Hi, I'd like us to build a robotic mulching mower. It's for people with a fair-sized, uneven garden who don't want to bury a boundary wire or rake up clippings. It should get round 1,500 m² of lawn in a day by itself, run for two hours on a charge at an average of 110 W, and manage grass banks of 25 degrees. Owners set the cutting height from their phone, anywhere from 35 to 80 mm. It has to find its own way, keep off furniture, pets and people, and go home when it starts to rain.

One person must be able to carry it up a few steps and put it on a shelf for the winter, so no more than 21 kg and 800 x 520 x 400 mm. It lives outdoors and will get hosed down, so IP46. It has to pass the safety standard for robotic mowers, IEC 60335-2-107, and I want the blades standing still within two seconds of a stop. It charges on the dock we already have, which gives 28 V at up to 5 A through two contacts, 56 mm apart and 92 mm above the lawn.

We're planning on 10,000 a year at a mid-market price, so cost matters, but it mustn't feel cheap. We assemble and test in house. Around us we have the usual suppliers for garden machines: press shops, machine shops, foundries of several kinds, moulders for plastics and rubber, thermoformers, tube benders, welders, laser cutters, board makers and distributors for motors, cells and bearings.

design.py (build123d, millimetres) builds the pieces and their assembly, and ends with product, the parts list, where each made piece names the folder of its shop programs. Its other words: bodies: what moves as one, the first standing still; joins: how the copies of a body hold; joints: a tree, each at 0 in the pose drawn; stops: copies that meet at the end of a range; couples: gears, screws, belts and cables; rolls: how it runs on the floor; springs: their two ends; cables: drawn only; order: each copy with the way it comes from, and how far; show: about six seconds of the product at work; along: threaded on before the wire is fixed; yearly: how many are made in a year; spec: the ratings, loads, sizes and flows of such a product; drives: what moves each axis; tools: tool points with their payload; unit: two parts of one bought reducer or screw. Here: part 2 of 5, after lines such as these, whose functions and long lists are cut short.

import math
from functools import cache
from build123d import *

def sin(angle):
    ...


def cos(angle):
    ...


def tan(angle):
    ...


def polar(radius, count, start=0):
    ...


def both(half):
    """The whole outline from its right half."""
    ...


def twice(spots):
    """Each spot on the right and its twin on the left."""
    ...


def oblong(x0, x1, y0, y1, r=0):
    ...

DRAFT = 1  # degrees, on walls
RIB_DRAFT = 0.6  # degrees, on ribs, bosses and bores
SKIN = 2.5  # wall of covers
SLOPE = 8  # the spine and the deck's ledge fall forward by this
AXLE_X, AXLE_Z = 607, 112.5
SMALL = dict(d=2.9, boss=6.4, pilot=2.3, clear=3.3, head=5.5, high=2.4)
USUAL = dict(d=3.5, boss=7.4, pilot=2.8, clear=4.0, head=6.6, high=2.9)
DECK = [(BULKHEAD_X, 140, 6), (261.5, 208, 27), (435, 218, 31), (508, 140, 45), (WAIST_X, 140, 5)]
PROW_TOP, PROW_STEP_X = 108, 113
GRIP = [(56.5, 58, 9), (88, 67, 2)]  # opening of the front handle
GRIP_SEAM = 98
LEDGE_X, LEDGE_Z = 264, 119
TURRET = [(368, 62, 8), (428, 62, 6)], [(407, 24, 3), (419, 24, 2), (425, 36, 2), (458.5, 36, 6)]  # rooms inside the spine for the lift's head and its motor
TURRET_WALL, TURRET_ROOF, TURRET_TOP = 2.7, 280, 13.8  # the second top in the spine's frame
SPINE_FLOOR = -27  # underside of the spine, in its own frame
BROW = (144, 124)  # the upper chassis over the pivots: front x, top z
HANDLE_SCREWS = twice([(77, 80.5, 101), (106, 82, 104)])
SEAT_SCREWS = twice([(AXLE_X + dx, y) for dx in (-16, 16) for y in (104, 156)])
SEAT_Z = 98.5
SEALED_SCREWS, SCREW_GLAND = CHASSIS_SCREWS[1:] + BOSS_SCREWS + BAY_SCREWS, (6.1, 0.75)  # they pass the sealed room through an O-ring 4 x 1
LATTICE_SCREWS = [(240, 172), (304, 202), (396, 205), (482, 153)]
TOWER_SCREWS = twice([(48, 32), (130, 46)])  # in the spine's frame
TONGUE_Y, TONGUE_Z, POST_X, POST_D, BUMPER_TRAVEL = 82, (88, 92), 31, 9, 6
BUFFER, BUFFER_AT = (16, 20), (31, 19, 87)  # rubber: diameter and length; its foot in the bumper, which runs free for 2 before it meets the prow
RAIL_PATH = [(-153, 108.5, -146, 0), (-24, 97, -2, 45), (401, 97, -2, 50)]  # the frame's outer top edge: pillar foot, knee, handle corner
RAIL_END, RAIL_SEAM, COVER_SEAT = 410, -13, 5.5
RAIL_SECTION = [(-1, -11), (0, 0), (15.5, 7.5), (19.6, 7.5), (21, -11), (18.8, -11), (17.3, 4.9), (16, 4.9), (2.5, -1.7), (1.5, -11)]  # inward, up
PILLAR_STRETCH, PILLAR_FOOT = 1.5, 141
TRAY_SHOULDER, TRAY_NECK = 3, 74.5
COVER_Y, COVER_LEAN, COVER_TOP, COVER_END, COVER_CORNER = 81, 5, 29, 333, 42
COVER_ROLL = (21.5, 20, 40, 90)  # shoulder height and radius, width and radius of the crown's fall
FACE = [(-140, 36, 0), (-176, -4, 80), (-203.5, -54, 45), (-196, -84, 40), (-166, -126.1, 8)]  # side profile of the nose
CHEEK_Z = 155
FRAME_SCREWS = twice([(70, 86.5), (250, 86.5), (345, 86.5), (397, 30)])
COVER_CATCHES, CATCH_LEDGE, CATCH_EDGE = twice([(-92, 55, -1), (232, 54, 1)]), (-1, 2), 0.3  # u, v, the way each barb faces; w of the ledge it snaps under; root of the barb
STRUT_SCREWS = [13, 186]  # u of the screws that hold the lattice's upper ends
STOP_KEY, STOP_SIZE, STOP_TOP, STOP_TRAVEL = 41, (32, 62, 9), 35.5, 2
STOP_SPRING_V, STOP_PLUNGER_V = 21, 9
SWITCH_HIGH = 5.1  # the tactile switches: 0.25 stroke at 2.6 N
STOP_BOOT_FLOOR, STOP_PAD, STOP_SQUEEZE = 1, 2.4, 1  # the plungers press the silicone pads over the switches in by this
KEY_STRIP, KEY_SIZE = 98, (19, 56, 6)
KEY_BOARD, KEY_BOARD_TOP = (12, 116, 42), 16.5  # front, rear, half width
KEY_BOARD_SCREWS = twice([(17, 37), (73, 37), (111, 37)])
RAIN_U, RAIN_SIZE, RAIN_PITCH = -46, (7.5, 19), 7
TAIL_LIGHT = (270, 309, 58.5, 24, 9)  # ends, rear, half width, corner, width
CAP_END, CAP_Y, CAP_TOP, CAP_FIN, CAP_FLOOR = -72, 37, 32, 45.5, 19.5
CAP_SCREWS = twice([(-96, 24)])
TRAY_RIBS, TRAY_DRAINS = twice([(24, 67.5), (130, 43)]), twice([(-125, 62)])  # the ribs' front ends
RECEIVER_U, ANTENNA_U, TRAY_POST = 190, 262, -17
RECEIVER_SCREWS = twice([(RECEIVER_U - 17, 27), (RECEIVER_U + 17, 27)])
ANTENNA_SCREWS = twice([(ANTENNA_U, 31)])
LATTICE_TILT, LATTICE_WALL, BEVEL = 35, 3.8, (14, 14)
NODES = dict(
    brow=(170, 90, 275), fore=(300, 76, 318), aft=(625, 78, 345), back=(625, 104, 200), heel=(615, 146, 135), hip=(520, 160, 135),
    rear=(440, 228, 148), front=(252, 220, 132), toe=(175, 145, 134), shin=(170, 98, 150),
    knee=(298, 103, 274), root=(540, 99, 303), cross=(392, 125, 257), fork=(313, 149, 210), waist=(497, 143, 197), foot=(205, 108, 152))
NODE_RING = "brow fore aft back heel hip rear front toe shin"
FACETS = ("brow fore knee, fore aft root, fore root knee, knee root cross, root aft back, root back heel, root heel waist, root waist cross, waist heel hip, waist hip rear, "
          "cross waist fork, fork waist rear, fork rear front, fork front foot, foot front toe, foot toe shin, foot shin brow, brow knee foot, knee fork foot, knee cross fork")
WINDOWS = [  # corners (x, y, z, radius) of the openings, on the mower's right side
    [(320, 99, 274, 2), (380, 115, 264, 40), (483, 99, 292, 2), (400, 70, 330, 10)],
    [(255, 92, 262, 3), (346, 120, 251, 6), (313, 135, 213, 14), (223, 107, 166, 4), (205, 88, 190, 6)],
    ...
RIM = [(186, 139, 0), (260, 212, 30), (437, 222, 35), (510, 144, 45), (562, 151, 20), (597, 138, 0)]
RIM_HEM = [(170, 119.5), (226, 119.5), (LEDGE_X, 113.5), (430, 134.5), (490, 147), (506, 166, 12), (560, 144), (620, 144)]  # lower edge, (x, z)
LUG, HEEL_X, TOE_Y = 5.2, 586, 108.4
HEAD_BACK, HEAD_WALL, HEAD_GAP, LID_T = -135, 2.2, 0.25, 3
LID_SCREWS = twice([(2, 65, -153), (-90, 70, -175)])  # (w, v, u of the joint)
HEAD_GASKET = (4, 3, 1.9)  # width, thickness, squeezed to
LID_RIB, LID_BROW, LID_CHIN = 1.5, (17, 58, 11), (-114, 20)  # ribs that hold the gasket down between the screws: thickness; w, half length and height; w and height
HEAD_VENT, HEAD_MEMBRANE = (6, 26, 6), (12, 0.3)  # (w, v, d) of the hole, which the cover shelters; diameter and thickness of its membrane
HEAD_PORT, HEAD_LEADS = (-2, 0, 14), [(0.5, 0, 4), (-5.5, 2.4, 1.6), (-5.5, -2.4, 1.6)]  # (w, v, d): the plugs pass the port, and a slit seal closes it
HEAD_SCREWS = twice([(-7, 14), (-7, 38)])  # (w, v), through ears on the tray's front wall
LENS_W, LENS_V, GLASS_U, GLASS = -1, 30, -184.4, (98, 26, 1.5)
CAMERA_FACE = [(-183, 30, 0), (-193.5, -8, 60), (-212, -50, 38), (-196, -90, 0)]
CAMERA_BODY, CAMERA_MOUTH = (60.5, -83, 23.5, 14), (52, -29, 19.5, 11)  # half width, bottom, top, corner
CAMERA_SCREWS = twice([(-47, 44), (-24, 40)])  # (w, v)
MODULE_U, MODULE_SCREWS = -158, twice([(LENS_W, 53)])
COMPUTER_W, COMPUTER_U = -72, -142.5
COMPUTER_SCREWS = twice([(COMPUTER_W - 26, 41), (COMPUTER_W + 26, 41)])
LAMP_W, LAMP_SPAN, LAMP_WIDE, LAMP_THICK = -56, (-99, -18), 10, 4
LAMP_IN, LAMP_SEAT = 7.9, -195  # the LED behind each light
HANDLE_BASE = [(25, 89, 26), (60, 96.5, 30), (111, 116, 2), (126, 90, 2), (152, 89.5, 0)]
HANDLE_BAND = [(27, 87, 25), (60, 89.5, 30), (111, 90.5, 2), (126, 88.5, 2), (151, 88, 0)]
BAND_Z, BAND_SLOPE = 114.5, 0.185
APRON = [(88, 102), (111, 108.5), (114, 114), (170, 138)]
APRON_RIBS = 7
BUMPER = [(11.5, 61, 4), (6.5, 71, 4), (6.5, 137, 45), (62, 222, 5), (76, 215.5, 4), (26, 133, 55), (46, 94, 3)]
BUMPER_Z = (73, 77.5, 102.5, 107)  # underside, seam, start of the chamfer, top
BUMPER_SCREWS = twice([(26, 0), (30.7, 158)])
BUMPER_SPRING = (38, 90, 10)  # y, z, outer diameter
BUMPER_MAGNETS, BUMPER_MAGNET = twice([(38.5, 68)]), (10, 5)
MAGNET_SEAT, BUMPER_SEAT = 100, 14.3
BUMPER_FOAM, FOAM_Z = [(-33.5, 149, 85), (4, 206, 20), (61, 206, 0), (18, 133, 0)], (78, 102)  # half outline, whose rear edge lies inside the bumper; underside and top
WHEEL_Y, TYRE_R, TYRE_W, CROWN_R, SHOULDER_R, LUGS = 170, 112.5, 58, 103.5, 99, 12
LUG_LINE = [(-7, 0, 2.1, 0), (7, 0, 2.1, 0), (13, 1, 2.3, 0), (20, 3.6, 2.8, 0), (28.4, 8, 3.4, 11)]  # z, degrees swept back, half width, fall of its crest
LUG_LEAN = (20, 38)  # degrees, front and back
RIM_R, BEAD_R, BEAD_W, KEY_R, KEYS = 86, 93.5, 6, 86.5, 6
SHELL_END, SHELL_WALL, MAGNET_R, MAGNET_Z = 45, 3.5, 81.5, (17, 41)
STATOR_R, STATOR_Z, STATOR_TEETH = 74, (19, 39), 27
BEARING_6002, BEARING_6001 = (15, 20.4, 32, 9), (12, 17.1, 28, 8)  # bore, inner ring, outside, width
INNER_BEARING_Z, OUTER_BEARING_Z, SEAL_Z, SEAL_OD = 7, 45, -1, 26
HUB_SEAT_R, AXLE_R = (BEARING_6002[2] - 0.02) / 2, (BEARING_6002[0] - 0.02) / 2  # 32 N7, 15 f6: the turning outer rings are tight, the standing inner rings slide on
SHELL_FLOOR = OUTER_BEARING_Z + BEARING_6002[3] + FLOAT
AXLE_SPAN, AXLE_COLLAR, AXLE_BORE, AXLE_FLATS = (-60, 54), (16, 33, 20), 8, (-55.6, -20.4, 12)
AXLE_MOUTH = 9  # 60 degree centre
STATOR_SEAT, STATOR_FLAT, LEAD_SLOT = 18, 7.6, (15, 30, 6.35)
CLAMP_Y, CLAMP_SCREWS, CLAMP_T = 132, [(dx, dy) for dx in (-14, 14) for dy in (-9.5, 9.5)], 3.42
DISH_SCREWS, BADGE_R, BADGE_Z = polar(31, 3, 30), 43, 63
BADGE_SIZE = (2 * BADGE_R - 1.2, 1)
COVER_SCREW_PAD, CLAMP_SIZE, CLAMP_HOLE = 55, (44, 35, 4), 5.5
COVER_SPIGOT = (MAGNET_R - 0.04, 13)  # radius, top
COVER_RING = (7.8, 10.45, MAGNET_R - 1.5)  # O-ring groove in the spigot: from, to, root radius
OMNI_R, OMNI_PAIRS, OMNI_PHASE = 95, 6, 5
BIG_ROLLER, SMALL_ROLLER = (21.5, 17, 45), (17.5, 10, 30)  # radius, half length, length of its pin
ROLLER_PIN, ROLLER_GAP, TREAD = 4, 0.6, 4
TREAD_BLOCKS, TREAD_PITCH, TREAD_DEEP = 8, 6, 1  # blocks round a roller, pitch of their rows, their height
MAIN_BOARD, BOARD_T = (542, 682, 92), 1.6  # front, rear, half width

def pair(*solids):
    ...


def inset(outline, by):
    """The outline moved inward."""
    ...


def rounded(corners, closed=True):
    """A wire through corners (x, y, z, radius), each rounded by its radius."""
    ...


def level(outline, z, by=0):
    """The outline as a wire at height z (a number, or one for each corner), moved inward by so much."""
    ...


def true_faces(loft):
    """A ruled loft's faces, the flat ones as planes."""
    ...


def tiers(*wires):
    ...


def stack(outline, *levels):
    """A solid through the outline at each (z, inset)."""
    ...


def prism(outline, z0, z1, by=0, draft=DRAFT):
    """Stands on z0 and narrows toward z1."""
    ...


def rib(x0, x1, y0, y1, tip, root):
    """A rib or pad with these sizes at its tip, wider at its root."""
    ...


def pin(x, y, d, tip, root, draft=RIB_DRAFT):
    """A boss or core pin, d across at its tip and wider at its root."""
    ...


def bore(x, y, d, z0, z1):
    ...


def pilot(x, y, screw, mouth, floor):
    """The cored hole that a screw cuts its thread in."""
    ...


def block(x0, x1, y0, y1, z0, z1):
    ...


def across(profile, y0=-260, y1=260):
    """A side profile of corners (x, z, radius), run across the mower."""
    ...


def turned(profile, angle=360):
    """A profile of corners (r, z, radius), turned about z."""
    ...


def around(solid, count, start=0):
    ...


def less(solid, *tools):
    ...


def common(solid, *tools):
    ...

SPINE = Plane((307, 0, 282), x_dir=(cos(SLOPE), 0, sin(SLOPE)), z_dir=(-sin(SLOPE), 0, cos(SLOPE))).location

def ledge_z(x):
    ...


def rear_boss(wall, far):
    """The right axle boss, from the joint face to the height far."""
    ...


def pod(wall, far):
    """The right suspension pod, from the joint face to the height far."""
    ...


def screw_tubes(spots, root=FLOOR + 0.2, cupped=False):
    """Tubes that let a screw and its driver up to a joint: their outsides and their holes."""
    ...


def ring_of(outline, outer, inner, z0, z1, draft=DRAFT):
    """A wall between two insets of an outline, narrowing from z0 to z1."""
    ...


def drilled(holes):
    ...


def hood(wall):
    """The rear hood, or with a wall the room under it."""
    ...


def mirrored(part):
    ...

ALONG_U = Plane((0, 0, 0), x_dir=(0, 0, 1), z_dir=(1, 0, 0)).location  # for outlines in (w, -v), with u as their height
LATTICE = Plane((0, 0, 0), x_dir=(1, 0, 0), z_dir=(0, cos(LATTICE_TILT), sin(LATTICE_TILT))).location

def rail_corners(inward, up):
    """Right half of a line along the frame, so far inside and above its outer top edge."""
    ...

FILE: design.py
def rail_line(inward, up):
    half = rail_corners(inward, up)
    return rounded(half + [(RAIL_END - inward, 0, half[-1][2], 400)] + [(u, -v, w, r) for u, v, w, r in half[::-1]], closed=False)


def handle_outline(inward):
    """Rear corners of an outline that follows the frame's outer edge."""
    u, v, _, r = rail_corners(inward, 0)[-1]
    return [(u, v, r), (RAIL_END - inward, 0, 400)]


def rail(section):
    lines = [rail_line(*corner) for corner in section]
    flanks = [face for a, b in zip(lines, lines[1:] + lines[:1]) for face in true_faces(Shell.make_loft([a, b], ruled=True))]
    feet = [Face(Wire.make_polygon([line @ end for line in lines])) for end in (0, 1)]
    return Solid(Shell(flanks + feet)).fix()


def make_spine_frame():
    under_roof = rail([(0.5, -20), (1, -0.8), (15.7, 6.2), (18.4, 6.2), (18.4, -20)])
    with BuildPart() as frame:
        add(rail(RAIL_SECTION))
        add([common(pin(u, v, USUAL["boss"], RAIL_SEAM - 2, 8), under_roof) for u, v in FRAME_SCREWS])
        add([pilot(u, v, USUAL, RAIL_SEAM - 2, 1.5) for u, v in FRAME_SCREWS], mode=Mode.SUBTRACT)
        for under in [block(100, 300, -150, 150, 50, PILLAR_FOOT)] + pair(pod(-0.6, 165)):  # the pillars' feet
            add(SPINE.inverse() * under, mode=Mode.SUBTRACT)
    return frame.part


def cover_plan(by=0):
    return inset(both([(-260, COVER_Y, COVER_CORNER), (COVER_END, COVER_Y, COVER_CORNER)]), by)


@cache
def cover_body(wall):
    """The cover's outside, or the room a wall inside it."""
    shoulder, roll, fall, crown = COVER_ROLL
    lean = tan(COVER_LEAN)
    with BuildPart() as body:
        add(stack(cover_plan(), (-150 - wall, wall - 155.5 * lean - wall * lean), (shoulder - 0.99 * wall, wall + (shoulder - wall - COVER_SEAT) * lean), (COVER_TOP - wall, fall)))
        rings = body.edges().filter_by(lambda e: abs((e @ 0).Z - (e @ 1).Z) < 1e-6).group_by(Axis.Z)
        fillet(rings[1], roll - wall)
        fillet(body.faces().sort_by(Axis.Z)[-1].edges(), crown - wall)
    return body.part.solid()


def tail_light_bar(grow, w0, w1):
    """The U of the rear light, in plan."""
    ends, rear, half, corner, wide = TAIL_LIGHT
    b = wide / 2 + grow
    tip = b - 0.3
    half_outline = [(rear - b, half - b, corner - b), (ends - b, half - b, tip), (ends - b, half + b, tip), (rear + b, half + b, corner + b)]
    return prism(both(half_outline), w0, w1, 0, RIB_DRAFT)


def centred(u, size, grow=0):
    return inset(oblong(u - size[0] / 2, u + size[0] / 2, -size[1] / 2, size[1] / 2, size[2] if len(size) > 2 else size[0] / 2 - 0.2), -grow)


def face_profile(back=0):
    """All that lies behind the nose's face, moved back by so much."""
    chin = (-100, FACE[-1][1] - (-100 - FACE[-1][0]) * tan(SLOPE), 0)
    return inset(FACE + [chin, (400, chin[1], 0), (400, FACE[0][1], 0)], back)


def cap_outline(grow=0):
    return inset(both([(-160, CAP_Y, 0), (CAP_END, CAP_Y, 14)]), -grow)


def catch_frames():
    """At each catch of the cover, x the way its barb faces."""
    return [Pos(u, v) * Rot(0, 0, 90 - 90 * way) for u, v, way in COVER_CATCHES]


def catch_notches():
    """Slides form the barbs. A peg pushed up the tray's tube frees a catch."""
    return [frame * block(CATCH_EDGE, 130, -3.6, 3.6, CATCH_LEDGE[0] - 0.05, CATCH_LEDGE[1] + 0.05) for frame in catch_frames()]


@cache
def top_cover_moulding():
    foot, knee, _ = rail_corners(RAIL_SECTION[2][0], RAIL_SECTION[2][1] + 0.2)
    under = across([(foot[0], foot[2]), (knee[0], knee[2], knee[3]), (420, knee[2]), (420, -200), (foot[0], -200)])
    well = both([(-121, CAP_Y + 2.7, 2), (CAP_END + 2.7, CAP_Y + 2.7, 16.7)])
    inside = COVER_TOP - SKIN
    finger = tiers(*(level(oblong(back, face, -half, half), w) for w, back, face, half in (
        (COVER_TOP, -1.25, 1.25, 3.35), (CATCH_LEDGE[0] - 0.8, -0.9, 0.9, 3), (CATCH_LEDGE[0] - 4, -0.85, 0, 2.9))))
    with BuildPart() as cover:
        add(cover_body(0))
        add(cover_body(SKIN), mode=Mode.SUBTRACT)
        add(across(face_profile()), mode=Mode.INTERSECT)
        add([under, SPINE.inverse() * block(50, 300, -150, 150, 50, CHEEK_Z)], mode=Mode.SUBTRACT)

        # Notch and sunk seat for the cap
        add(prism(well, inside + 1, CAP_FLOOR - SKIN))
        add(prism(cap_outline(0.3), inside - 2, COVER_TOP + 2, 0, -DRAFT) & block(-200, -121.5, -50, 50, 0, 50), mode=Mode.SUBTRACT)
        add(prism(inset(well, SKIN), CAP_FLOOR, COVER_TOP + 2, 0, -DRAFT), mode=Mode.SUBTRACT)
        add(block(-123, -116, -CAP_Y - 0.2, CAP_Y + 0.2, inside, COVER_TOP + 2), mode=Mode.SUBTRACT)
        add([bore(u, v, SMALL["clear"], 10, 25) for u, v in CAP_SCREWS], mode=Mode.SUBTRACT)

        add([common(frame * finger, Pos(0, 0, -1) * cover_body(0)) for frame in catch_frames()])
        add([pin(u, v, SMALL["boss"], KEY_BOARD_TOP, inside + 0.8) for u, v in KEY_BOARD_SCREWS])
        add([pilot(u, v, SMALL, KEY_BOARD_TOP, inside - 0.5) for u, v in KEY_BOARD_SCREWS], mode=Mode.SUBTRACT)
        for opening in (centred(STOP_KEY, STOP_SIZE, 0.3), centred(KEY_STRIP, KEY_SIZE, 0.2), centred(RAIN_U, RAIN_SIZE, 0.05)):
            add(prism(opening, inside - 0.5, COVER_TOP + 1, 0, RIB_DRAFT), mode=Mode.SUBTRACT)
        add(tail_light_bar(0.05, 15, COVER_TOP + 1), mode=Mode.SUBTRACT)
    return cover.part


def make_top_cover():
    with BuildPart() as cover:
        add(top_cover_moulding())
        add(catch_notches(), mode=Mode.SUBTRACT)
    return cover.part


def make_tail_light():
    with BuildPart() as guide:
        add(tail_light_bar(0, 15, COVER_TOP + 1))
        add(cover_body(0).moved(Pos(0, 0, 0.2)), mode=Mode.INTERSECT)
        add(cover_body(0).moved(Pos(0, 0, -3.8)), mode=Mode.SUBTRACT)
    return guide.part


@cache
def tray_body(wall):
    drop, rings = RAIL_SEAM - SPINE_FLOOR, []
    for up, tail in ((wall, 6 - wall), (5 + 0.4 * wall, 1.2), (drop + 0.01 * wall, 0)):  # tail: drawn in round the handle
        taper, edge = (drop - up) * tan(DRAFT), RAIL_PATH[1][1] + 1
        flank = edge - (drop - up) - 0.41 * wall
        front = [(HEAD_BACK + LID_T + taper, TRAY_NECK - taper, 4), (TRAY_SHOULDER + taper, TRAY_NECK - taper, 2), (TRAY_SHOULDER + taper, flank, 3)]
        rings.append(level(both(front + [(246, flank, 0), (296, edge - tail, 0)] + handle_outline(tail - 1)), SPINE_FLOOR + up, wall))
    return tiers(*rings)


def grip_opening(by):
    """The rear handle's opening, between the cover's end and the frame."""
    u, v, r = handle_outline(RAIL_SECTION[4][0])[0]
    return inset([(COVER_END - 14, -v, 5), (u, -v, r), (RAIL_END - RAIL_SECTION[4][0], 0, 400), (u, v, r), (COVER_END - 14, v, 5)], by)


def strut_screws():
    """On the tray's sloping flank: the head's seat inside it, and the screw's direction."""
    return [((u, side * (RAIL_PATH[1][1] - 6 - SKIN * cos(45)), RAIL_SEAM - 7 + SKIN * sin(45)), (0, side * cos(45), -sin(45))) for u in STRUT_SCREWS for side in (1, -1)]


def tray_holes():
    struts = [(tuple(Vector(at) - Vector(way) * 0.5), way, SMALL["clear"], 4) for at, way in strut_screws()]
    return struts + [((HEAD_BACK + LID_T - 0.5, v, w), (1, 0, 0), USUAL["clear"], 4) for w, v in HEAD_SCREWS]

@cache
def spine_tray_moulding():
    floor, under_board = SPINE_FLOOR + SKIN, KEY_BOARD_TOP - BOARD_T - 0.3
    tubes = [(u, v, RAIL_SEAM - 2) for u, v in FRAME_SCREWS] + [(u, v, CATCH_LEDGE[1]) for u, v, _ in COVER_CATCHES]
    hatches = [both([((x - SPINE.position.X + floor * sin(SLOPE)) / cos(SLOPE), y, r) for x, y, r in half]) for half in TURRET]
    room = tray_body(1).fuse(block(-200, 420, -94, 94, RAIL_SEAM - 1, 20))
    with BuildPart() as tray:
        add(tray_body(0))
        add(tray_body(SKIN), mode=Mode.SUBTRACT)
        add([common(pin(u, v, 12.2, w, SPINE_FLOOR + 0.5), room) for u, v, w in tubes])
        add([prism(oblong(HEAD_BACK + LID_T, HEAD_BACK + LID_T + SKIN, v - 5.5, v + 5.5), RAIL_SEAM, w + 5, 0, RIB_DRAFT) for w, v in HEAD_SCREWS])

        # The handle's opening, and the wall that closes the spine under the cover's end
        add(stack(grip_opening(0), (SPINE_FLOOR + 1, -SKIN - 3), (SPINE_FLOOR + 5, -SKIN - 0.3), (RAIL_SEAM, -SKIN + 0.2)))
        add(rib(COVER_END - 16.5, COVER_END - 14.7, -75.5, 75.5, COVER_SEAT, floor - 1))
        add([rib(u, COVER_END - 15.6, v - 1, v + 1, -2.5, floor - 1) for u, v in TRAY_RIBS])  # carry the rear handle's load to the tower
        add(stack(grip_opening(0), (SPINE_FLOOR - 0.5, -4), (SPINE_FLOOR + 4, -0.3), (RAIL_SEAM + 1, 0)), mode=Mode.SUBTRACT)

        for spots, screw, top in ((TOWER_SCREWS, USUAL, SPINE_FLOOR + 14), (RECEIVER_SCREWS + ANTENNA_SCREWS, SMALL, TRAY_POST)):
            add([pin(u, v, screw["boss"], top, floor - 1) for u, v in spots])
        add([pilot(u, v, SMALL, TRAY_POST, SPINE_FLOOR + 1.8) for u, v in RECEIVER_SCREWS + ANTENNA_SCREWS], mode=Mode.SUBTRACT)
        add(rib(TAIL_LIGHT[1] - 4, TAIL_LIGHT[1] - 1.5, -52, 52, 12, floor - 1))  # carries the rear light's strip
        add([rib(STOP_KEY - 17, STOP_KEY + 9, -0.9, 0.9, under_board, floor - 1), rib(STOP_KEY - 0.9, STOP_KEY + 0.9, -12, 12, under_board, floor - 1)])  # takes a blow on the stop key
        add([pin(u, v, 7.6, w - 3, SPINE_FLOOR - 1) for u, v, w in tubes] + [bore(u, v, USUAL["clear"], RAIL_SEAM - 6, RAIL_SEAM) for u, v in FRAME_SCREWS], mode=Mode.SUBTRACT)
        add([frame * block(-1.7, CATCH_EDGE + 0.05, -3.15, 3.15, CATCH_LEDGE[0] - 1, CATCH_LEDGE[1] + 1) for frame in catch_frames()], mode=Mode.SUBTRACT)
        add([pilot(u, v, USUAL, SPINE_FLOOR, SPINE_FLOOR + 11.5) for u, v in TOWER_SCREWS], mode=Mode.SUBTRACT)
        add([prism(hatch, SPINE_FLOOR - 1, floor + 1, -TURRET_WALL - 0.9) for hatch in hatches] + [bore(u, v, 5, SPINE_FLOOR - 1, floor + 1) for u, v in TRAY_DRAINS], mode=Mode.SUBTRACT)
    return tray.part


def make_spine_tray():
    with BuildPart() as tray:
        add(spine_tray_moulding())
        add(drilled(tray_holes()), mode=Mode.SUBTRACT)
    return tray.part


def lattice_blank(core):
    """The lattice's outside carried down along the pull; for the core, with smaller windows."""
    node = {name: (LATTICE.inverse() * Pos(at)).position for name, at in NODES.items()}
    ring = [node[name] for name in NODE_RING.split()]
    base = [Vector(p.X, p.Y, 60 - 5 * core) for p in ring]
    facets = [[node[name] for name in facet.split()] for facet in FACETS.split(",")]
    facets += [[ring[k - 1], ring[k], base[k], base[k - 1]] for k in range(len(ring))] + [base]
    crown = Solid(Shell([Face(Wire.make_polygon(corners)) for corners in facets])).fix()

    (front, front_y, _), (rear, rear_y, _), over = RIM[0], RIM[-1], 4 * core
    plan = [(front - over, front_y - over, 0)] + RIM[1:-1] + [(rear + over, rear_y - over * 13 / 35, 0), (rear + over, 84, 0), (front - over, 84, 0)]
    rim = prism(plan, 110, 308 + over, -0.3, 0.5)
    wide, deep = BEVEL
    funnels = []
    for window in WINDOWS:
        corners = [(LATTICE.inverse() * Pos(x, y, z)).position for x, y, z, _ in window]
        outline, heights = [(c.X, c.Y, r) for c, (*_, r) in zip(corners, window)], [c.Z for c in corners]
        under = 1.5 * core
        flare = [level(outline, [h - under * deep / wide for h in heights], under), level(outline, [h + deep for h in heights], -wide)]
        funnels.append(tiers(level(outline, 40, under - 2.5), *flare, level(outline, 300, -wide - 1)))
    return common(LATTICE * less(crown, *funnels), rim)


def lattice_holes():
    """Drilled pilots, in the mower's frame: up into the feet, and into the lugs under the spine."""
    feet = [((x, y, ledge_z(x) - 0.5), (0, 0, 1), SMALL["pilot"], 10.5) for x, y in LATTICE_SCREWS]
    tops = [(SPINE * Pos(Vector(at) + Vector(way) * 2)).position for at, way in strut_screws()[::2]]
    way = (Rot(0, -SLOPE, 0) * Pos(strut_screws()[0][1])).position
    return feet + [(tuple(at), tuple(way), SMALL["pilot"], 9) for at in tops]


@cache
def lattice_moulding():
    """The right side, in the mower's frame."""
    lugs = []
    for at, way, _, deep in lattice_holes():  # a rib round each screw, run out to the wall along the pull
        spot, tip = ((LATTICE.inverse() * Pos(p)).position for p in (at, Vector(at) + Vector(way) * (deep + 2)))
        middle = (spot.X + tip.X) / 2
        lugs.append(LATTICE * rib(middle - LUG / 2, middle + LUG / 2, min(spot.Y, tip.Y) - 4, max(spot.Y, tip.Y) + 5, spot.Z - 4.5, spot.Z + 45))
    ledge = across([(150, 60), (620, 60), (620, ledge_z(620)), (LEDGE_X, LEDGE_Z), (150, LEDGE_Z)])
    foot, knee, _ = rail_corners(0, RAIL_SECTION[0][1] - 0.2)
    edge = RAIL_PATH[1][1] + 1.3
    spine = Plane.YZ.location * prism([(0, RAIL_SEAM + 5, 0), (edge + 5, RAIL_SEAM + 5, 0), (edge - 25, RAIL_SEAM - 25, 0), (0, RAIL_SEAM - 25, 0)], TRAY_SHOULDER - 1, 400, 0, 0)
    over = across([(foot[0], foot[2]), (knee[0], knee[2], knee[3]), (420, knee[2]), (420, 80), (-250, 80), (-250, foot[2])])
    pillar = less(SPINE * over, block(150, 236, TOE_Y - 1, 260, 100, 200)).fuse(block(150, 240, 60, TOE_Y, 100, 202))  # the toe runs on beside the pillar's foot
    with BuildPart() as side:
        add(lattice_blank(False))
        add(less(Pos(0, -LATTICE_WALL * cos(LATTICE_TILT), -LATTICE_WALL * sin(LATTICE_TILT)) * lattice_blank(True), *lugs), mode=Mode.SUBTRACT)
        add(across(RIM_HEM + [(620, 60), (170, 60)]), mode=Mode.SUBTRACT)
        add(common(ledge, prism(both(DECK), 100, 175, -0.5)), mode=Mode.SUBTRACT)
        add(block(HEEL_X, HEEL_X + 40, 60, 200, 100, 200), mode=Mode.SUBTRACT)
        for neighbour in (SPINE * spine, pillar, pod(-0.6, 165), rear_boss(-0.6, 165), hood(-0.6)):
            add(neighbour, mode=Mode.SUBTRACT)
    return side.part


@cache
def make_right_lattice():
    with BuildPart() as side:
        add(lattice_moulding())
        add(drilled(lattice_holes()), mode=Mode.SUBTRACT)
    return side.part


def make_left_lattice():
    return mirrored(make_right_lattice())


# ---------------------------------------------------------------- head, keys and lights


def cover_half_width(w):
    return COVER_Y - (w - COVER_SEAT) * tan(COVER_LEAN)


def head_section():
    """The cover's section as an outline in (w, v)."""
    shoulder, roll, fall, crown = COVER_ROLL
    return both([(-160, 62, 0), (-102, cover_half_width(-102), 25), (shoulder, cover_half_width(shoulder), roll), (COVER_TOP, COVER_Y - fall, crown)])


def head_body(wall, back=HEAD_BACK):
    return common(ALONG_U * prism(head_section(), back, -215, SKIN + HEAD_GAP + wall, RIB_DRAFT), across(face_profile(wall)))


def along_u(feature, w, v, *sizes):
    return ALONG_U * feature(w, -v, *sizes)


def lamp_spots():
    return twice([(LAMP_W, cover_half_width(LAMP_W) - LAMP_IN)])


def make_nose():
    bosses = [along_u(pin, w, v, USUAL["boss"], u, -215) for w, v, u in LID_SCREWS]
    bosses += [along_u(pin, w, v, SMALL["boss"], MODULE_U, -215) for w, v in MODULE_SCREWS]
    bosses += [along_u(pin, w, v, 7, camera_seat(w), -215) for w, v in CAMERA_SCREWS] + [along_u(pin, w, v, 6.4, LAMP_SEAT, -215) for w, v in lamp_spots()]
    with BuildPart() as nose:
        add(head_body(0, HEAD_BACK - HEAD_GASKET[2]))
        add(less(head_body(HEAD_WALL, HEAD_BACK + 1), *bosses), mode=Mode.SUBTRACT)
        add([along_u(pilot, w, v, USUAL, u, u - 11) for w, v, u in LID_SCREWS], mode=Mode.SUBTRACT)
        add([along_u(pilot, w, v, SMALL, MODULE_U, MODULE_U - 11.5) for w, v in MODULE_SCREWS], mode=Mode.SUBTRACT)
        add([along_u(bore, w, v, SMALL["clear"], -215, -170) for w, v in CAMERA_SCREWS], mode=Mode.SUBTRACT)
        add(ALONG_U * prism(oblong(LENS_W - 14, LENS_W + 14, -49.2, 49.2, 3.5), -195, -155, 0, -RIB_DRAFT), mode=Mode.SUBTRACT)
        add([along_u(bore, w, v, 3.1, -215, LAMP_SEAT + 0.1) for w, v in lamp_spots()], mode=Mode.SUBTRACT)
    return nose.part


def camera_seat(w):
    """u of the seat inside the nose for a screw of the camera housing."""
    return -193.5 if w < -40 else -180.5


def make_head_lid():
    back, half = HEAD_BACK + LID_T, LID_RIB / 2
    (brow, brow_v, brow_high), (chin, chin_high), (low_w, low_v, _) = LID_BROW, LID_CHIN, LID_SCREWS[2]
    yoke = both([(chin - half, low_v + half, 0), (low_w, low_v + half, 0), (low_w, low_v - half, 0), (chin + half, low_v - half, 0)])  # along the chin, and up to the lower screws' tubes
    with BuildPart() as lid:
        add(common(ALONG_U * prism(head_section(), HEAD_BACK, back, SKIN + HEAD_GAP), across(face_profile(0.5))))
        add([along_u(pin, w, v, 11.6, u, back - 1) for w, v, u in LID_SCREWS] + [along_u(pin, w, v, USUAL["boss"], back - 14, back - 1) for w, v in HEAD_SCREWS]
            + [along_u(pin, w, v, SMALL["boss"], COMPUTER_U, back - 1) for w, v in COMPUTER_SCREWS])
        add([ALONG_U * rib(brow - half, brow + half, -brow_v, brow_v, HEAD_BACK - brow_high, back - 1), ALONG_U * prism(yoke, HEAD_BACK - chin_high, back - 1, 0, -RIB_DRAFT)])
        add([along_u(pilot, w, v, SMALL, COMPUTER_U, back - 2) for w, v in COMPUTER_SCREWS] + [along_u(pilot, w, v, USUAL, back, back - 12) for w, v in HEAD_SCREWS], mode=Mode.SUBTRACT)
        add([hole for w, v, u in LID_SCREWS for hole in (along_u(pin, w, v, 7.4, u + 3, back + 1), along_u(bore, w, v, USUAL["clear"], u - 1, u + 4))], mode=Mode.SUBTRACT)
        add([along_u(bore, w, v, SCREW_GLAND[0], u - 1, u + SCREW_GLAND[1]) for w, v, u in LID_SCREWS], mode=Mode.SUBTRACT)
        add([along_u(bore, *hole, HEAD_BACK - 1, back + 1) for hole in (HEAD_PORT, HEAD_VENT)], mode=Mode.SUBTRACT)
    return lid.part


def head_gasket_outline():
    """The nose's rim, in (w, v)."""
    (w0, v0, _), (w1, v1, _), *_ = half = head_section()[4:][::-1]
    by = SKIN + HEAD_GAP + 0.25
    chin = FACE[-1][1] - (HEAD_BACK - FACE[-1][0]) * tan(SLOPE) - by + 0.5
    return inset(both([(chin, v0 + (v1 - v0) * (chin - w0) / (w1 - w0), by + 1)] + half[1:]), by)


def make_head_gasket():
    with BuildPart() as gasket:
        add(ring_of(head_gasket_outline(), 0, HEAD_GASKET[0], 0, HEAD_GASKET[1], 0))
    return gasket.part


def make_camera_housing():
    def outline(half, bottom, top, r):
        return oblong(bottom, top, -half, half, r)

    def body(wall):
        front = inset(CAMERA_FACE + [(-100, CAMERA_FACE[-1][1], 0), (-100, CAMERA_FACE[0][1], 0)], wall)
        return common(ALONG_U * prism(outline(*CAMERA_BODY), -148 + wall, -216, wall, 2), across(front))

    def recess(wall):
        floor = outline(GLASS[0] / 2 + 0.3, LENS_W - GLASS[1] / 2 - 0.3, LENS_W + GLASS[1] / 2 + 0.3, 4)
        mouth = outline(*CAMERA_MOUTH)
        brow = [-202, -187, -187, -202]
        return ALONG_U * tiers(level(floor, GLASS_U + GLASS[2] + wall, -wall), level(floor, GLASS_U + wall / 2, -0.1 - wall), level(mouth, [u + wall / 2 for u in brow], -wall), level(mouth, -220, -0.5 - wall))

    bosses = [along_u(pin, w, v, SMALL["boss"], -170, -216) for w, v in CAMERA_SCREWS]
    with BuildPart() as housing:
        add(body(0))
        add(less(body(2), recess(1.8), *bosses), mode=Mode.SUBTRACT)
        add(recess(0), mode=Mode.SUBTRACT)
        add(ALONG_U * prism(oblong(LENS_W - 10, LENS_W + 10, -45, 45, 3), GLASS_U, -170), mode=Mode.SUBTRACT)
        add(across(face_profile()), mode=Mode.SUBTRACT)
        add([along_u(pilot, w, v, SMALL, -170, camera_seat(w) - 13.5) for w, v in CAMERA_SCREWS], mode=Mode.SUBTRACT)
    return housing.part


def make_camera_window():
    with BuildPart() as glass:
        with BuildSketch():
            RectangleRounded(GLASS[1], GLASS[0], 3.8)
        extrude(amount=GLASS[2])
    return glass.part


def make_right_front_light():
    low, high = LAMP_SPAN
    edge = [(w, -cover_half_width(w) + by, 1.5) for w, by in ((low, -0.5), (high, -0.5), (high, LAMP_WIDE - 0.5), (low, LAMP_WIDE - 0.5))]
    with BuildPart() as guide:
        add(ALONG_U * prism(edge, -170, -212, 0, RIB_DRAFT))
        add(across(face_profile(-LAMP_THICK)), mode=Mode.INTERSECT)
        add(across(face_profile()), mode=Mode.SUBTRACT)
    return guide.part


def make_left_front_light():
    return mirrored(make_right_front_light())


def make_top_cap():
    def body(wall):
        seat = COVER_TOP - SKIN + 0.2 - bool(wall)
        pad = stack(both([(-147, CAP_Y, 0), (CAP_END, CAP_Y, 14)]), (seat, wall), (CAP_TOP - 1 - wall, 0.1 + wall), (CAP_TOP - wall, 1.1 + wall))
        fin = tiers(level(oblong(-146.8, -117, -CAP_Y + 0.2, CAP_Y - 0.2), COVER_TOP - wall / 2, wall), level(oblong(-131.5, -125, -32.5, 32.5), CAP_FIN - wall, wall * 0.6))
        return pad.fuse(fin)

    with BuildPart() as cap:
        add(body(0))
        add(prism(oblong(-121, -85, -14.5, 14.5, 1), CAP_TOP - 1, CAP_TOP + 1.6, 0, 5))  # the latch's pad and its thumb ridge
        add(tiers(level(oblong(-93, -85.3, -14.2, 14.2), CAP_TOP + 1), level(oblong(-88, -86.4, -12.5, 12.5), CAP_TOP + 4.5)))
        add([body(2), prism(oblong(-119, -87, -12.5, 12.5), CAP_TOP - 3, CAP_TOP - 0.4)], mode=Mode.SUBTRACT)
        add([pin(u, v, SMALL["boss"], CAP_FLOOR, CAP_TOP - 1) for u, v in CAP_SCREWS])
        add([pilot(u, v, SMALL, CAP_FLOOR, CAP_FLOOR + 9) for u, v in CAP_SCREWS], mode=Mode.SUBTRACT)
    return cap.part


def stop_levels():
    """w of the boot's floor, and of the top of its pads."""
    return KEY_BOARD_TOP + STOP_BOOT_FLOOR, KEY_BOARD_TOP + SWITCH_HIGH + 0.1 + STOP_PAD


def make_stop_key():
    outline, inside, (floor, pads) = centred(STOP_KEY, STOP_SIZE), COVER_TOP - SKIN, stop_levels()
    with BuildPart() as key:
        add(stack(outline, (inside - 1, 0), (STOP_TOP - 2.5, 0.15), (STOP_TOP, 3)))
        add(prism(outline, inside, inside - 1.8, -2))  # flange that stops it under the cover
        add([rib(STOP_KEY + side * 15.4 - 1, STOP_KEY + side * 15.4 + 1, -8, 8, floor + STOP_TRAVEL, inside - 1) for side in (1, -1)])  # feet that stop it on the boot's floor
        add(stack(outline, (inside - 2, 1.8), (STOP_TOP - 3.4, 2), (STOP_TOP - 2, 3.6)), mode=Mode.SUBTRACT)
        add([pin(STOP_KEY, side * STOP_SPRING_V, 4.4, floor + STOP_TRAVEL + 2.5, STOP_TOP - 1) for side in (1, -1)])  # guides inside the springs
        add([pin(STOP_KEY, side * STOP_PLUNGER_V, 3, pads + STOP_TRAVEL - STOP_SQUEEZE, STOP_TOP - 1) for side in (1, -1)])
    return key.part


def make_stop_boot():
    """Covers the stop switches, and leads the rain that passes the key off the front of the board."""
    (long, wide, corner), (floor, pads), spout = STOP_SIZE, stop_levels(), KEY_BOARD[0] - 3
    top, roof = COVER_TOP - SKIN + 0.5, pads - STOP_PAD

    def outline(grow, end, half):
        x, y = long / 2 + grow, wide / 2 + grow
        return both([(end, half, 0), (STOP_KEY - x, half, 0), (STOP_KEY - x, y, corner + grow), (STOP_KEY + x, y, corner + grow)])

    hood_outline = centred(STOP_KEY, (11, 2 * STOP_PLUNGER_V + 8, 1.5))
    with BuildPart() as boot:
        add(prism(outline(3.9, spout, 5.5), KEY_BOARD_TOP, top, 0, RIB_DRAFT))
        add(prism(outline(2.5, spout - 1, 4.1), floor, top + 1, 0, -RIB_DRAFT), mode=Mode.SUBTRACT)
        add([prism(hood_outline, floor - 0.1, roof + STOP_BOOT_FLOOR, -1)] + [pin(STOP_KEY, side * STOP_SPRING_V, 4.8, floor + 2, floor - 0.1) for side in (1, -1)])
        add([pin(STOP_KEY, side * STOP_PLUNGER_V, 5, pads, roof) for side in (1, -1)])
        add(prism(hood_outline, KEY_BOARD_TOP - 0.1, roof), mode=Mode.SUBTRACT)
    return boot.part


def make_key_strip():
    outline, inside = centred(KEY_STRIP, KEY_SIZE), COVER_TOP - SKIN
    pitch = KEY_SIZE[1] / 3
    with BuildPart() as strip:
        add(stack(outline, (inside - 1, -0.5), (COVER_TOP + 0.4, -0.4), (COVER_TOP + 0.9, 0.1)))  # tight in the cover's opening
        add(prism(outline, inside, KEY_BOARD_TOP - 1, -3.5))  # the board squeezes this rim by 1, and it seals under the cover
        add(prism(outline, KEY_BOARD_TOP - 2, inside - 1, -1.5), mode=Mode.SUBTRACT)
        add([block(KEY_STRIP - 12, KEY_STRIP + 12, v - 0.5, v + 0.5, COVER_TOP - 0.1, COVER_TOP + 2) for v in (-pitch / 2, pitch / 2)], mode=Mode.SUBTRACT)
        add([pin(KEY_STRIP, k * pitch, 4, KEY_BOARD_TOP + SWITCH_HIGH + 0.4, inside) for k in (-1, 0, 1)])
    return strip.part


def make_rain_sensor():
    outline, inside = centred(RAIN_U, RAIN_SIZE), COVER_TOP - SKIN
    with BuildPart() as holder:
        add(prism(outline, inside - 0.5, COVER_TOP + 0.3, 0, RIB_DRAFT))
        add(prism(outline, inside, inside - 1.3, -2))
        add([bore(RAIN_U, side * RAIN_PITCH / 2, 2.65, 20, 35) for side in (1, -1)], mode=Mode.SUBTRACT)
    return holder.part


# ---------------------------------------------------------------- front handle and bumper


def band_z(x):
    return BAND_Z + (x - HANDLE_BAND[0][0]) * BAND_SLOPE


def make_front_handle():
    def hull(wall):
        band = inset(both(HANDLE_BAND), wall * 0.9)
        foot = [level(both(HANDLE_BASE), PROW_TOP - bool(wall), wall), level(both(HANDLE_BASE), PROW_TOP + 1.8 - wall / 2, wall + 0.05)]
        return tiers(*foot, level(band, [band_z(x) - wall for x, _, _ in band]))

    def dish(wall):
        foot, ridge = both([GRIP[0], (168, 70, 0)]), both([(39, 69, 13), (168, 82, 0)])
        funnel = tiers(level(foot, GRIP_SEAM if wall else 90, -wall), level(foot, PROW_TOP + 1.5 - wall / 2, -1 - wall), level(ridge, [band_z(x) + 0.5 - wall for x, _, _ in ridge], -wall / 3))
        floor = [(x + wall * (0.3 if k else 1), z - wall) for k, (x, z) in enumerate(APRON)]
        return less(funnel, across([(floor[0][0] - 0.3, 80)] + floor + [(floor[-1][0], 80)]))

    (x0, z0), (x1, z1) = APRON[2:]
    inside = [dish(SKIN)] + [pin(x, y, USUAL["boss"], z, 140) for x, y, z in HANDLE_SCREWS]
    with BuildPart() as handle:
        add(hull(0))
        add(less(hull(SKIN), *inside), mode=Mode.SUBTRACT)
        add([common(solid, block(20, 120, -90, 90, 90, PROW_TOP + 0.5)) for solid in inside])
        add(dish(0), mode=Mode.SUBTRACT)
        for k in range(APRON_RIBS):
            x = x0 + 6 + 4.4 * k
            z = z0 + (x - x0) * (z1 - z0) / (x1 - x0)
            add(prism(oblong(x - 1.2, x + 1.2, -56, 56, 1), z - 1.2, z + 1.4, 0, 8))
        add([pilot(x, y, USUAL, z, band_z(x) - 3) for x, y, z in HANDLE_SCREWS], mode=Mode.SUBTRACT)
        add(prism(oblong(BROW[0] - 0.5, 200, -100, 100), 100, BROW[1] + 0.5, -0.3), mode=Mode.SUBTRACT)
    return handle.part


def make_bumper():
    _, seam, shoulder, top = BUMPER_Z
    spring_y, spring_z, spring_d = BUMPER_SPRING
    posts = twice([(POST_X, TONGUE_Y)])
    hanging = [pin(x, y, POST_D - 0.1, TONGUE_Z[0] - 0.25, top) for x, y in posts] + [rib(x - a, x + a, y - b, y + b, TONGUE_Z[1] + 0.25, top) for x, y in posts for a, b in ((8, 0.9), (0.9, 8))]
    hanging += [pin(x, y, USUAL["boss"], TONGUE_Z[0], top) for x, y in BUMPER_SCREWS] + [pin(x, y, BUMPER_MAGNET[0] + 3, MAGNET_SEAT - BUMPER_MAGNET[1], top) for x, y in BUMPER_MAGNETS]
    for y in (spring_y, -spring_y):  # cradles for the springs
        hanging += [rib(12, 36, y + dy - 0.8, y + dy + 0.8, seam + 6, top) for dy in (-spring_d / 2 - 1.4, spring_d / 2 + 1.4)] + [rib(12, 36, y - 0.8, y + 0.8, spring_z + spring_d / 2 + 0.3, top)]
    pad = BUFFER_AT[0]
    hanging += pair(rib(pad - 2, pad - 0.1, BUFFER_AT[1] - 8, BUFFER_AT[1] + 8, seam + 2, top), rib(12, pad - 1, BUFFER_AT[1] - 0.9, BUFFER_AT[1] + 0.9, seam + 2, top))  # these carry the buffers
    room = stack(both(BUMPER), (seam - 1, SKIN), (shoulder - 1, SKIN + 0.4), (top - SKIN, SKIN + 2.2))
    mouth = prism(oblong(38, 60, -TONGUE_Y - 11.5, TONGUE_Y + 11.5), seam - 1, spring_z + spring_d / 2 + 1)  # open to the chassis
    with BuildPart() as bar:
        add(stack(both(BUMPER), (seam, 0), (shoulder, 0.45), (top, 3.4)))
        add(less(room.fuse(mouth), *hanging), mode=Mode.SUBTRACT)
        add([pilot(x, y, USUAL, TONGUE_Z[0] - 0.25, top - SKIN) for x, y in posts + BUMPER_SCREWS], mode=Mode.SUBTRACT)
        add([hole for x, y in BUMPER_MAGNETS for hole in (pin(x, y, BUMPER_MAGNET[0] + 0.15, MAGNET_SEAT, seam), pin(x, y, BUMPER_MAGNET[0] - 1.5, top - SKIN, MAGNET_SEAT - 1))], mode=Mode.SUBTRACT)
    return bar.part


def make_bumper_foam():
    """Cut from sheet; the glue draws it against the bumper's drafted face."""
    _, seam, shoulder, _ = BUMPER_Z
    with BuildPart() as foam:
        add(prism(both(BUMPER_FOAM), *FOAM_Z, 0, 0))
        add(stack(both(BUMPER), (seam, 0), (shoulder, 0.45)), mode=Mode.SUBTRACT)
    return foam.part


def bumper_joints():
    return twice([(POST_X, TONGUE_Y, TONGUE_Z[0] - 0.25)]) + [(x, y, TONGUE_Z[0]) for x, y in BUMPER_SCREWS]


def make_bumper_plate():
    under, seam, _, _ = BUMPER_Z
    spring_y, spring_z, spring_d = BUMPER_SPRING
    tubes, holes = screw_tubes(bumper_joints(), under + 1)
    with BuildPart() as plate:
        add(stack(both(BUMPER), (under, 3.2), (seam - 1, 0.05), (seam, 0)))
        add(stack(both(BUMPER), (under + SKIN, 4.2), (seam + 0.1, SKIN)), mode=Mode.SUBTRACT)
        add(tubes)
        add([rib(18, 36, y - 0.9, y + 0.9, spring_z - spring_d / 2 - 0.3, under + 1) for y in (spring_y, -spring_y)])
        add(holes, mode=Mode.SUBTRACT)
    return plate.part


# ---------------------------------------------------------------- rear wheel with its hub motor


def make_tyre():
    half = TYRE_W / 2
    root = SHOULDER_R - 3
    sections = []
    for z, swept, wide, fall in LUG_LINE:
        crest = TYRE_R - fall - 0.03
        front, back = (wide + (crest - root) * tan(lean) for lean in LUG_LEAN)
        sections.append(Rot(0, 0, swept) * level([(root, -front, 0), (crest, -wide, 0), (crest, wide, 0), (root, back, 0)], z))
    lug = tiers(*sections)
    sipe = tiers(*(level([(r, 0, 0), (r + 1.7, -1.7, 0), (r + 1.7, 1.7, 0)], z) for r, z in ((CROWN_R - 1.9, half - 15), (SHOULDER_R - 1.3, half + 1))))
    sipes = [one for k in range(6) for one in around(sipe, LUGS, 14 + 2.1 * k)]
    spine = turned([(CROWN_R - 1, -2.2), (CROWN_R + 3.5, -1.2), (CROWN_R + 3.5, 1.2), (CROWN_R - 1, 2.2)])
    with BuildPart() as tyre:
        with BuildSketch(Plane.XZ):
            with BuildLine():
                ThreePointArc((SHOULDER_R, -half), (CROWN_R, 0), (SHOULDER_R, half))
                Polyline((SHOULDER_R, half), (BEAD_R + 0.2, half), (BEAD_R + 0.2, half - BEAD_W), (RIM_R, half - BEAD_W), (RIM_R, BEAD_W - half), (BEAD_R + 0.2, BEAD_W - half), (BEAD_R + 0.2, -half), (SHOULDER_R, -half))
            make_face()
        revolve(axis=Axis.Z)
        add(sipes + [s.mirror(Plane.XY).rotate(Axis.Z, 180 / LUGS) for s in sipes], mode=Mode.SUBTRACT)
        add(around(lug, LUGS) + around(lug.mirror(Plane.XY), LUGS, 180 / LUGS) + [spine])
        add([bore(x, y, 9.6, -half, half) for x, y in polar(KEY_R, KEYS)], mode=Mode.SUBTRACT)  # keyways
    return tyre.part


def shell_screw_holes():
    return [((x, y, BEAD_W), (0, 0, 1), 4, 10) for x, y in polar(KEY_R, KEYS)]


@cache
def motor_shell_casting():
    top, outer = SHELL_END + SHELL_WALL, BEARING_6002[2] / 2
    with BuildPart() as shell:
        add(turned([(0, 55), (outer - 2.9, 55), (outer - 2.5, 53.5), (outer - 0.8, 53.5), (outer - 0.4, SHELL_END), (MAGNET_R - 3, SHELL_END, 1.5), (MAGNET_R - 2.8, MAGNET_Z[1] - 0.4), (MAGNET_R - 1.3, MAGNET_Z[1] - 0.4), (MAGNET_R - 0.4, BEAD_W - 0.5),
                    (RIM_R, BEAD_W - 0.5), (RIM_R - 1, top, 3), (outer + 4.4, top, 1.5), (outer + 4, 58, 2), (0, 58)]))
        add([pin(x, y, 8.2, top - 4, BEAD_W - 0.5, 0.9) for x, y in polar(KEY_R, KEYS)])  # keys for the tyre, tapped for the cover
        add([pin(x, y, 7.4, COVER_SCREW_PAD, top - 1, 2) for x, y in DISH_SCREWS])
        add([pin(x, y, 2.9, SHELL_END + 1.5, COVER_SCREW_PAD + 0.5, 1.5) for x, y in DISH_SCREWS], mode=Mode.SUBTRACT)
    return shell.part

def make_motor_shell():
    outer = HUB_SEAT_R
    with BuildPart() as shell:
        add(motor_shell_casting())
        add(turned([(0, 0), (100, 0), (100, BEAD_W), (MAGNET_R + 0.6, BEAD_W), (MAGNET_R, BEAD_W + 1.2), (MAGNET_R, MAGNET_Z[1]), (0, MAGNET_Z[1])]), mode=Mode.SUBTRACT)
        add(turned([(0, SHELL_END - 1), (outer + 1.5, SHELL_END - 1), (outer, SHELL_END + 0.5), (outer, SHELL_FLOOR), (0, SHELL_FLOOR)]), mode=Mode.SUBTRACT)
        add(drilled(shell_screw_holes()), mode=Mode.SUBTRACT)
    return shell.part


@cache
def motor_cover_casting():
    outer, top = BEARING_6002[2] / 2, INNER_BEARING_Z + BEARING_6002[3]
    with BuildPart() as cover:
        add(turned([(SEAL_OD / 2 - 0.7, SEAL_Z), (21, SEAL_Z, 1), (21.3, 2.5, 1), (BEAD_R - 0.15, 2.5), (BEAD_R, BEAD_W + 0.5), (MAGNET_R + 0.7, BEAD_W + 0.5), (MAGNET_R + 0.4, COVER_SPIGOT[1]), (MAGNET_R - 4.2, COVER_SPIGOT[1]), (MAGNET_R - 4.7, 5.5, 1.5),
                    (outer + 4.6, 5.5, 1.5), (outer + 4, top), (outer - 0.4, top), (outer - 0.8, INNER_BEARING_Z + 0.5), (SEAL_OD / 2 - 0.4, INNER_BEARING_Z + 0.5)]))
        add(around(tiers(level(oblong(outer + 3, MAGNET_R - 3, -1.4, 1.4), 5), level(oblong(outer + 3, MAGNET_R - 3, -1, 1), 10)), KEYS, 30))
    return cover.part


def cover_screw_holes():
    return [((x, y, 2.5), (0, 0, 1), 4.5, 5) for x, y in polar(KEY_R, KEYS)]


def make_motor_cover():
    outer, top = HUB_SEAT_R, INNER_BEARING_Z + BEARING_6002[3]
    (spigot, end), (z0, z1, root) = COVER_SPIGOT, COVER_RING
    with BuildPart() as cover:
        add(motor_cover_casting())
        add(turned([(0, -2), (SEAL_OD / 2, -2), (SEAL_OD / 2, INNER_BEARING_Z), (outer, INNER_BEARING_Z), (outer, top - 0.5), (outer + 1.5, top + 1), (0, top + 1)]), mode=Mode.SUBTRACT)
        add(turned([(100, BEAD_W), (spigot, BEAD_W), (spigot, z0), (root, z0), (root, z1), (spigot, z1), (spigot, end - 0.6), (spigot - 1.6, end + 1), (100, end + 1)]), mode=Mode.SUBTRACT)
        add(drilled(cover_screw_holes()), mode=Mode.SUBTRACT)
    return cover.part


def axle_profile():
    """(r, z) along the outside, from the end inside the chassis."""
    (start, end), (c0, c1, collar), r = AXLE_SPAN, AXLE_COLLAR, AXLE_R
    return [(r - 1, start), (r, start + 1.5), (r, c0), (collar / 2, c0), (collar / 2, c1), (STATOR_SEAT / 2, c1), (STATOR_SEAT / 2, OUTER_BEARING_Z), (r, OUTER_BEARING_Z), (r, end - 0.5), (r - 0.5, end)]


def make_rear_axle():
    (start, end), (f0, f1, flats), (s0, s1, slot) = AXLE_SPAN, AXLE_FLATS, LEAD_SLOT
    with BuildPart() as axle:
        add(turned([(0, start)] + axle_profile() + [(0, end)]))
        add(turned([(0, start), (AXLE_MOUTH / 2, start), (AXLE_BORE / 2, start + (AXLE_MOUTH - AXLE_BORE) / 2 / tan(30)), (AXLE_BORE / 2, s1), (0, s1 + AXLE_BORE / 2 / tan(59))]), mode=Mode.SUBTRACT)
        add(pair(Plane.YZ.location * prism([(flats / 2, f0, 0), (flats / 2 + 3, f0 - 3, 0), (flats / 2 + 3, f1 + 3, 0), (flats / 2, f1, 0)], -10, 10, 0, 0)), mode=Mode.SUBTRACT)  # chamfered, for the seal's lip
        add(block(-10, 10, STATOR_FLAT, 10, AXLE_COLLAR[1], OUTER_BEARING_Z), mode=Mode.SUBTRACT)  # keys the stator
        with BuildSketch(Plane.XZ):
            with Locations((0, (s0 + s1) / 2 + 1.5)):
                SlotOverall(s1 - s0 - 1, slot, rotation=90)
        extrude(amount=-12, mode=Mode.SUBTRACT)  # the leads leave here
    return axle.part


def make_hub_stator():
    z0, z1 = STATOR_Z
    with BuildPart() as core:
        with BuildSketch(Plane.XY.offset(z0)):
            Circle(54)
            with PolarLocations(62, STATOR_TEETH):
                Rectangle(20, 6)
            with PolarLocations(STATOR_R - 1.5, STATOR_TEETH):
                Rectangle(2.4, 14)
            Circle(47, mode=Mode.SUBTRACT)
        extrude(amount=z1 - z0)
        add(turned([(0, AXLE_COLLAR[1]), (13, AXLE_COLLAR[1]), (13, z1 - 3), (48, z1 - 3), (48, z1), (13, z1), (13, OUTER_BEARING_Z - 1.5), (10, OUTER_BEARING_Z - 1.5), (10, OUTER_BEARING_Z), (0, OUTER_BEARING_Z)]))
        add(common(bore(0, 0, STATOR_SEAT + 0.02, 0, 60), block(-11, 11, -11, STATOR_FLAT + 0.02, 0, 60)), mode=Mode.SUBTRACT)
    return core.part


def make_hub_winding():
    z0, z1 = STATOR_Z
    with BuildPart() as coils:
        coil = Plane.YZ.location * less(prism(oblong(-5.6, 5.6, z0 - 4, z1 + 4, 3.5), 55, 70, 0, 0), block(-3, 3, z0, z1, 50, 75))
        add(around(coil, STATOR_TEETH))
        add(turned([(54.5, z0 - 5), (57, z0 - 5), (57, z0 - 3), (54.5, z0 - 3)]))
    return coils.part


def ring(inner, outer, z0, z1):
    with BuildPart() as piece:
        with BuildSketch(Plane.XY.offset(z0)):
            Circle(outer / 2)
            Circle(inner / 2, mode=Mode.SUBTRACT)
        extrude(amount=z1 - z0)
    return piece.part


def make_hub_magnet_ring():
    return ring(2 * STATOR_R + 1, 2 * MAGNET_R - 0.04, *MAGNET_Z)


def make_wheel_cover():
    top, floor = 65, COVER_SCREW_PAD

    def dish(deep, wall):
        return [(BADGE_R + 2.5 - wall, top - 0.5 - wall / 2), (BADGE_R + 11 - wall / 2, top - deep - wall, 7), (69 + wall / 2, top - deep - wall, 7), (77 + wall, top + 0.5 - wall / 2)]

    def quarters(wall):
        """The dish is deeper in two opposite quarters."""
        (r0, z0), *bottom, (r1, z1) = dish(12, wall)
        trough = turned([(r0 + 0.3, z0 + 1), *bottom, (r1 - 0.3, z1 + 1), (60, top + 3)])
        return around(common(trough, prism(oblong(0, 120, 0, 120), top + 4, 45, -wall, 3)), 2, 20)

    outside = [(0, BADGE_Z), (BADGE_R + 0.3, BADGE_Z), (BADGE_R + 0.4, top - 0.6)] + dish(6, 0)[:3] + [(77, top), (83, top), (BEAD_R - 0.15, TYRE_W + 0.3), (BEAD_R, TYRE_W - BEAD_W)]
    inside = [(BEAD_R - 2.6, TYRE_W - BEAD_W), (BEAD_R - 2.8, TYRE_W - 1), (82.3, top - SKIN), (78, top - SKIN)] + dish(6, SKIN)[2:0:-1] + [(BADGE_R + 1, BADGE_Z - SKIN), (0, BADGE_Z - SKIN)]
    with BuildPart() as cover:
        add(turned(outside + inside))
        add([common(q, turned(outside + [(BEAD_R, 40), (0, 40)]).moved(Pos(0, 0, -1))) for q in quarters(2.2)])
        add(quarters(0), mode=Mode.SUBTRACT)
        add([pin(x, y, 11.6, floor, BADGE_Z - 1) for x, y in DISH_SCREWS])
        add([hole for x, y in DISH_SCREWS for hole in (pin(x, y, 7.4, floor + 2.5, BADGE_Z + 1), bore(x, y, USUAL["clear"], floor - 1, BADGE_Z))], mode=Mode.SUBTRACT)
    return cover.part


def make_wheel_badge():
    with BuildPart() as badge:
        Cylinder(BADGE_SIZE[0] / 2, BADGE_SIZE[1], align=(Align.CENTER, Align.CENTER, Align.MIN))
    return badge.part


def seat_holes():
    return [((x, y, AXLE_FLATS[2] / 2 - 0.5), (0, 0, -1), 5, 10) for x, y in CLAMP_SCREWS]


@cache
def axle_seat_casting():
    """About the axle, under the middle of its clamp; y outward."""
    base, flat = SEAT_Z - AXLE_Z, AXLE_FLATS[2] / 2
    ys = sorted({y - CLAMP_Y for _, y in SEAT_SCREWS if y > 0})
    with BuildPart() as seat:
        add(prism(oblong(-21.5, 21.5, ys[0] - 6, ys[1] + 6, 5), base, base + 3.5, 0, 3))
        add([prism(oblong(-14, 14, y - 1.9, y + 1.9), flat - 1.5, base + 3, 0, -1.5) for y in {y for _, y in CLAMP_SCREWS}])
        add([prism(oblong(x - 1.3, x + 1.3, -9, 9), -flat, base + 3, 0, -2) for x in (-14, 14)])
        add([pin(x, y, 9.6, flat - 0.5, base + 3, 1.5) for x, y in CLAMP_SCREWS])
        add(prism(oblong(-7.6, 7.6, -14, 14), -flat, flat, 0, -2), mode=Mode.SUBTRACT)
        add([pin(x, y, 2.8, base + 3, flat + 1, 1.5) for x, y in CLAMP_SCREWS] + [pin(x - AXLE_X, y - CLAMP_Y, 4.7, base - 0.1, base + 4, 3) for x, y in SEAT_SCREWS if y > 0], mode=Mode.SUBTRACT)
    return seat.part


def make_axle_seat():
    with BuildPart() as seat:
        add(axle_seat_casting())
        add(drilled(seat_holes()), mode=Mode.SUBTRACT)
    return seat.part


def make_axle_clamp():
    with BuildPart() as clamp:
        with BuildSketch():
            RectangleRounded(*CLAMP_SIZE)
            with Locations(*CLAMP_SCREWS):
                Circle(CLAMP_HOLE / 2, mode=Mode.SUBTRACT)
        extrude(amount=CLAMP_T)
    return clamp.part


# ---------------------------------------------------------------- front wheel and its swing arm


def barrel(roller, less_by=0):
    """A roller's outside, which lies on the wheel's circle."""
    r, half, _ = roller
    end = math.sqrt(OMNI_R**2 - half**2) - (OMNI_R - r)
    arc = Edge.make_three_point_arc((end - less_by, 0, -half), (r - less_by, 0, 0), (end - less_by, 0, half))
    rest = Wire.make_polygon([arc @ 1, (0, 0, half), (0, 0, -half), arc @ 0], close=False)
    return Solid.revolve(Face(Wire([arc, *rest.edges()])), 360, Axis.Z)


def core_outline(roller):
    r, half, _ = roller
    return [(r - TREAD - 1.2, -half), (r - TREAD, 0), (r - TREAD - 1.2, half)]


def roller_core(roller):
    r, half, _ = roller
    drum, mouth = r - TREAD - 3, ROLLER_PIN / 2 + 0.1 + half * tan(RIB_DRAFT)
    with BuildPart() as core:
        add(turned([(ROLLER_PIN / 2 + 0.1, 0), (mouth, -half - 0.3), (4, -half - 0.3), (4.3, -1.1), (drum - 0.3, -1.1), (drum, -half)] + core_outline(roller) + [(drum, half), (drum - 0.3, 1.1), (4.3, 1.1), (4, half + 0.3), (mouth, half + 0.3)]))
    return core.part


def roller_tread(roller):
    """Rows of blocks; the gaps in a row flare, so that the mould parts along the pin."""
    r, half, _ = roller
    rows = int((2 * half - 3) / TREAD_PITCH)
    grooves = [turned([(r - 4, z - 0.5), (r + 1, z - 1.3), (r + 1, z + 1.3), (r - 4, z + 0.5)]) for z in ((k - rows / 2) * TREAD_PITCH for k in range(rows + 1))]
    floor = OMNI_R - TREAD_DEEP - 0.2
    gap = Pos(r - OMNI_R, 0) * Rot(90, 0, 0) * Rot(0, 0, -15) * turned([(floor, -0.9), (floor + 2, -3.3), (floor + 2, 3.3), (floor, 0.9)], 30)
    with BuildPart() as tread:
        add(barrel(roller))
        add([less(groove, barrel(roller, TREAD_DEEP)) for groove in grooves], mode=Mode.SUBTRACT)
        add(around(gap, TREAD_BLOCKS), mode=Mode.SUBTRACT)
        add(turned([(0, -half)] + core_outline(roller) + [(0, half)]), mode=Mode.SUBTRACT)
    return tread.part


def make_big_roller_core():
    return roller_core(BIG_ROLLER)


def make_small_roller_core():
    return roller_core(SMALL_ROLLER)


def make_big_roller_tread():
    return roller_tread(BIG_ROLLER)


def make_small_roller_tread():
    return roller_tread(SMALL_ROLLER)


def roller_places(roller):
    """On the wheel, z along each roller's pin."""
    start = 0 if roller is BIG_ROLLER else 180 / OMNI_PAIRS
    return [Rot(0, 0, start + 360 * k / OMNI_PAIRS) * Pos(OMNI_R - roller[0], 0) * Rot(90, 0, 0) for k in range(OMNI_PAIRS)]
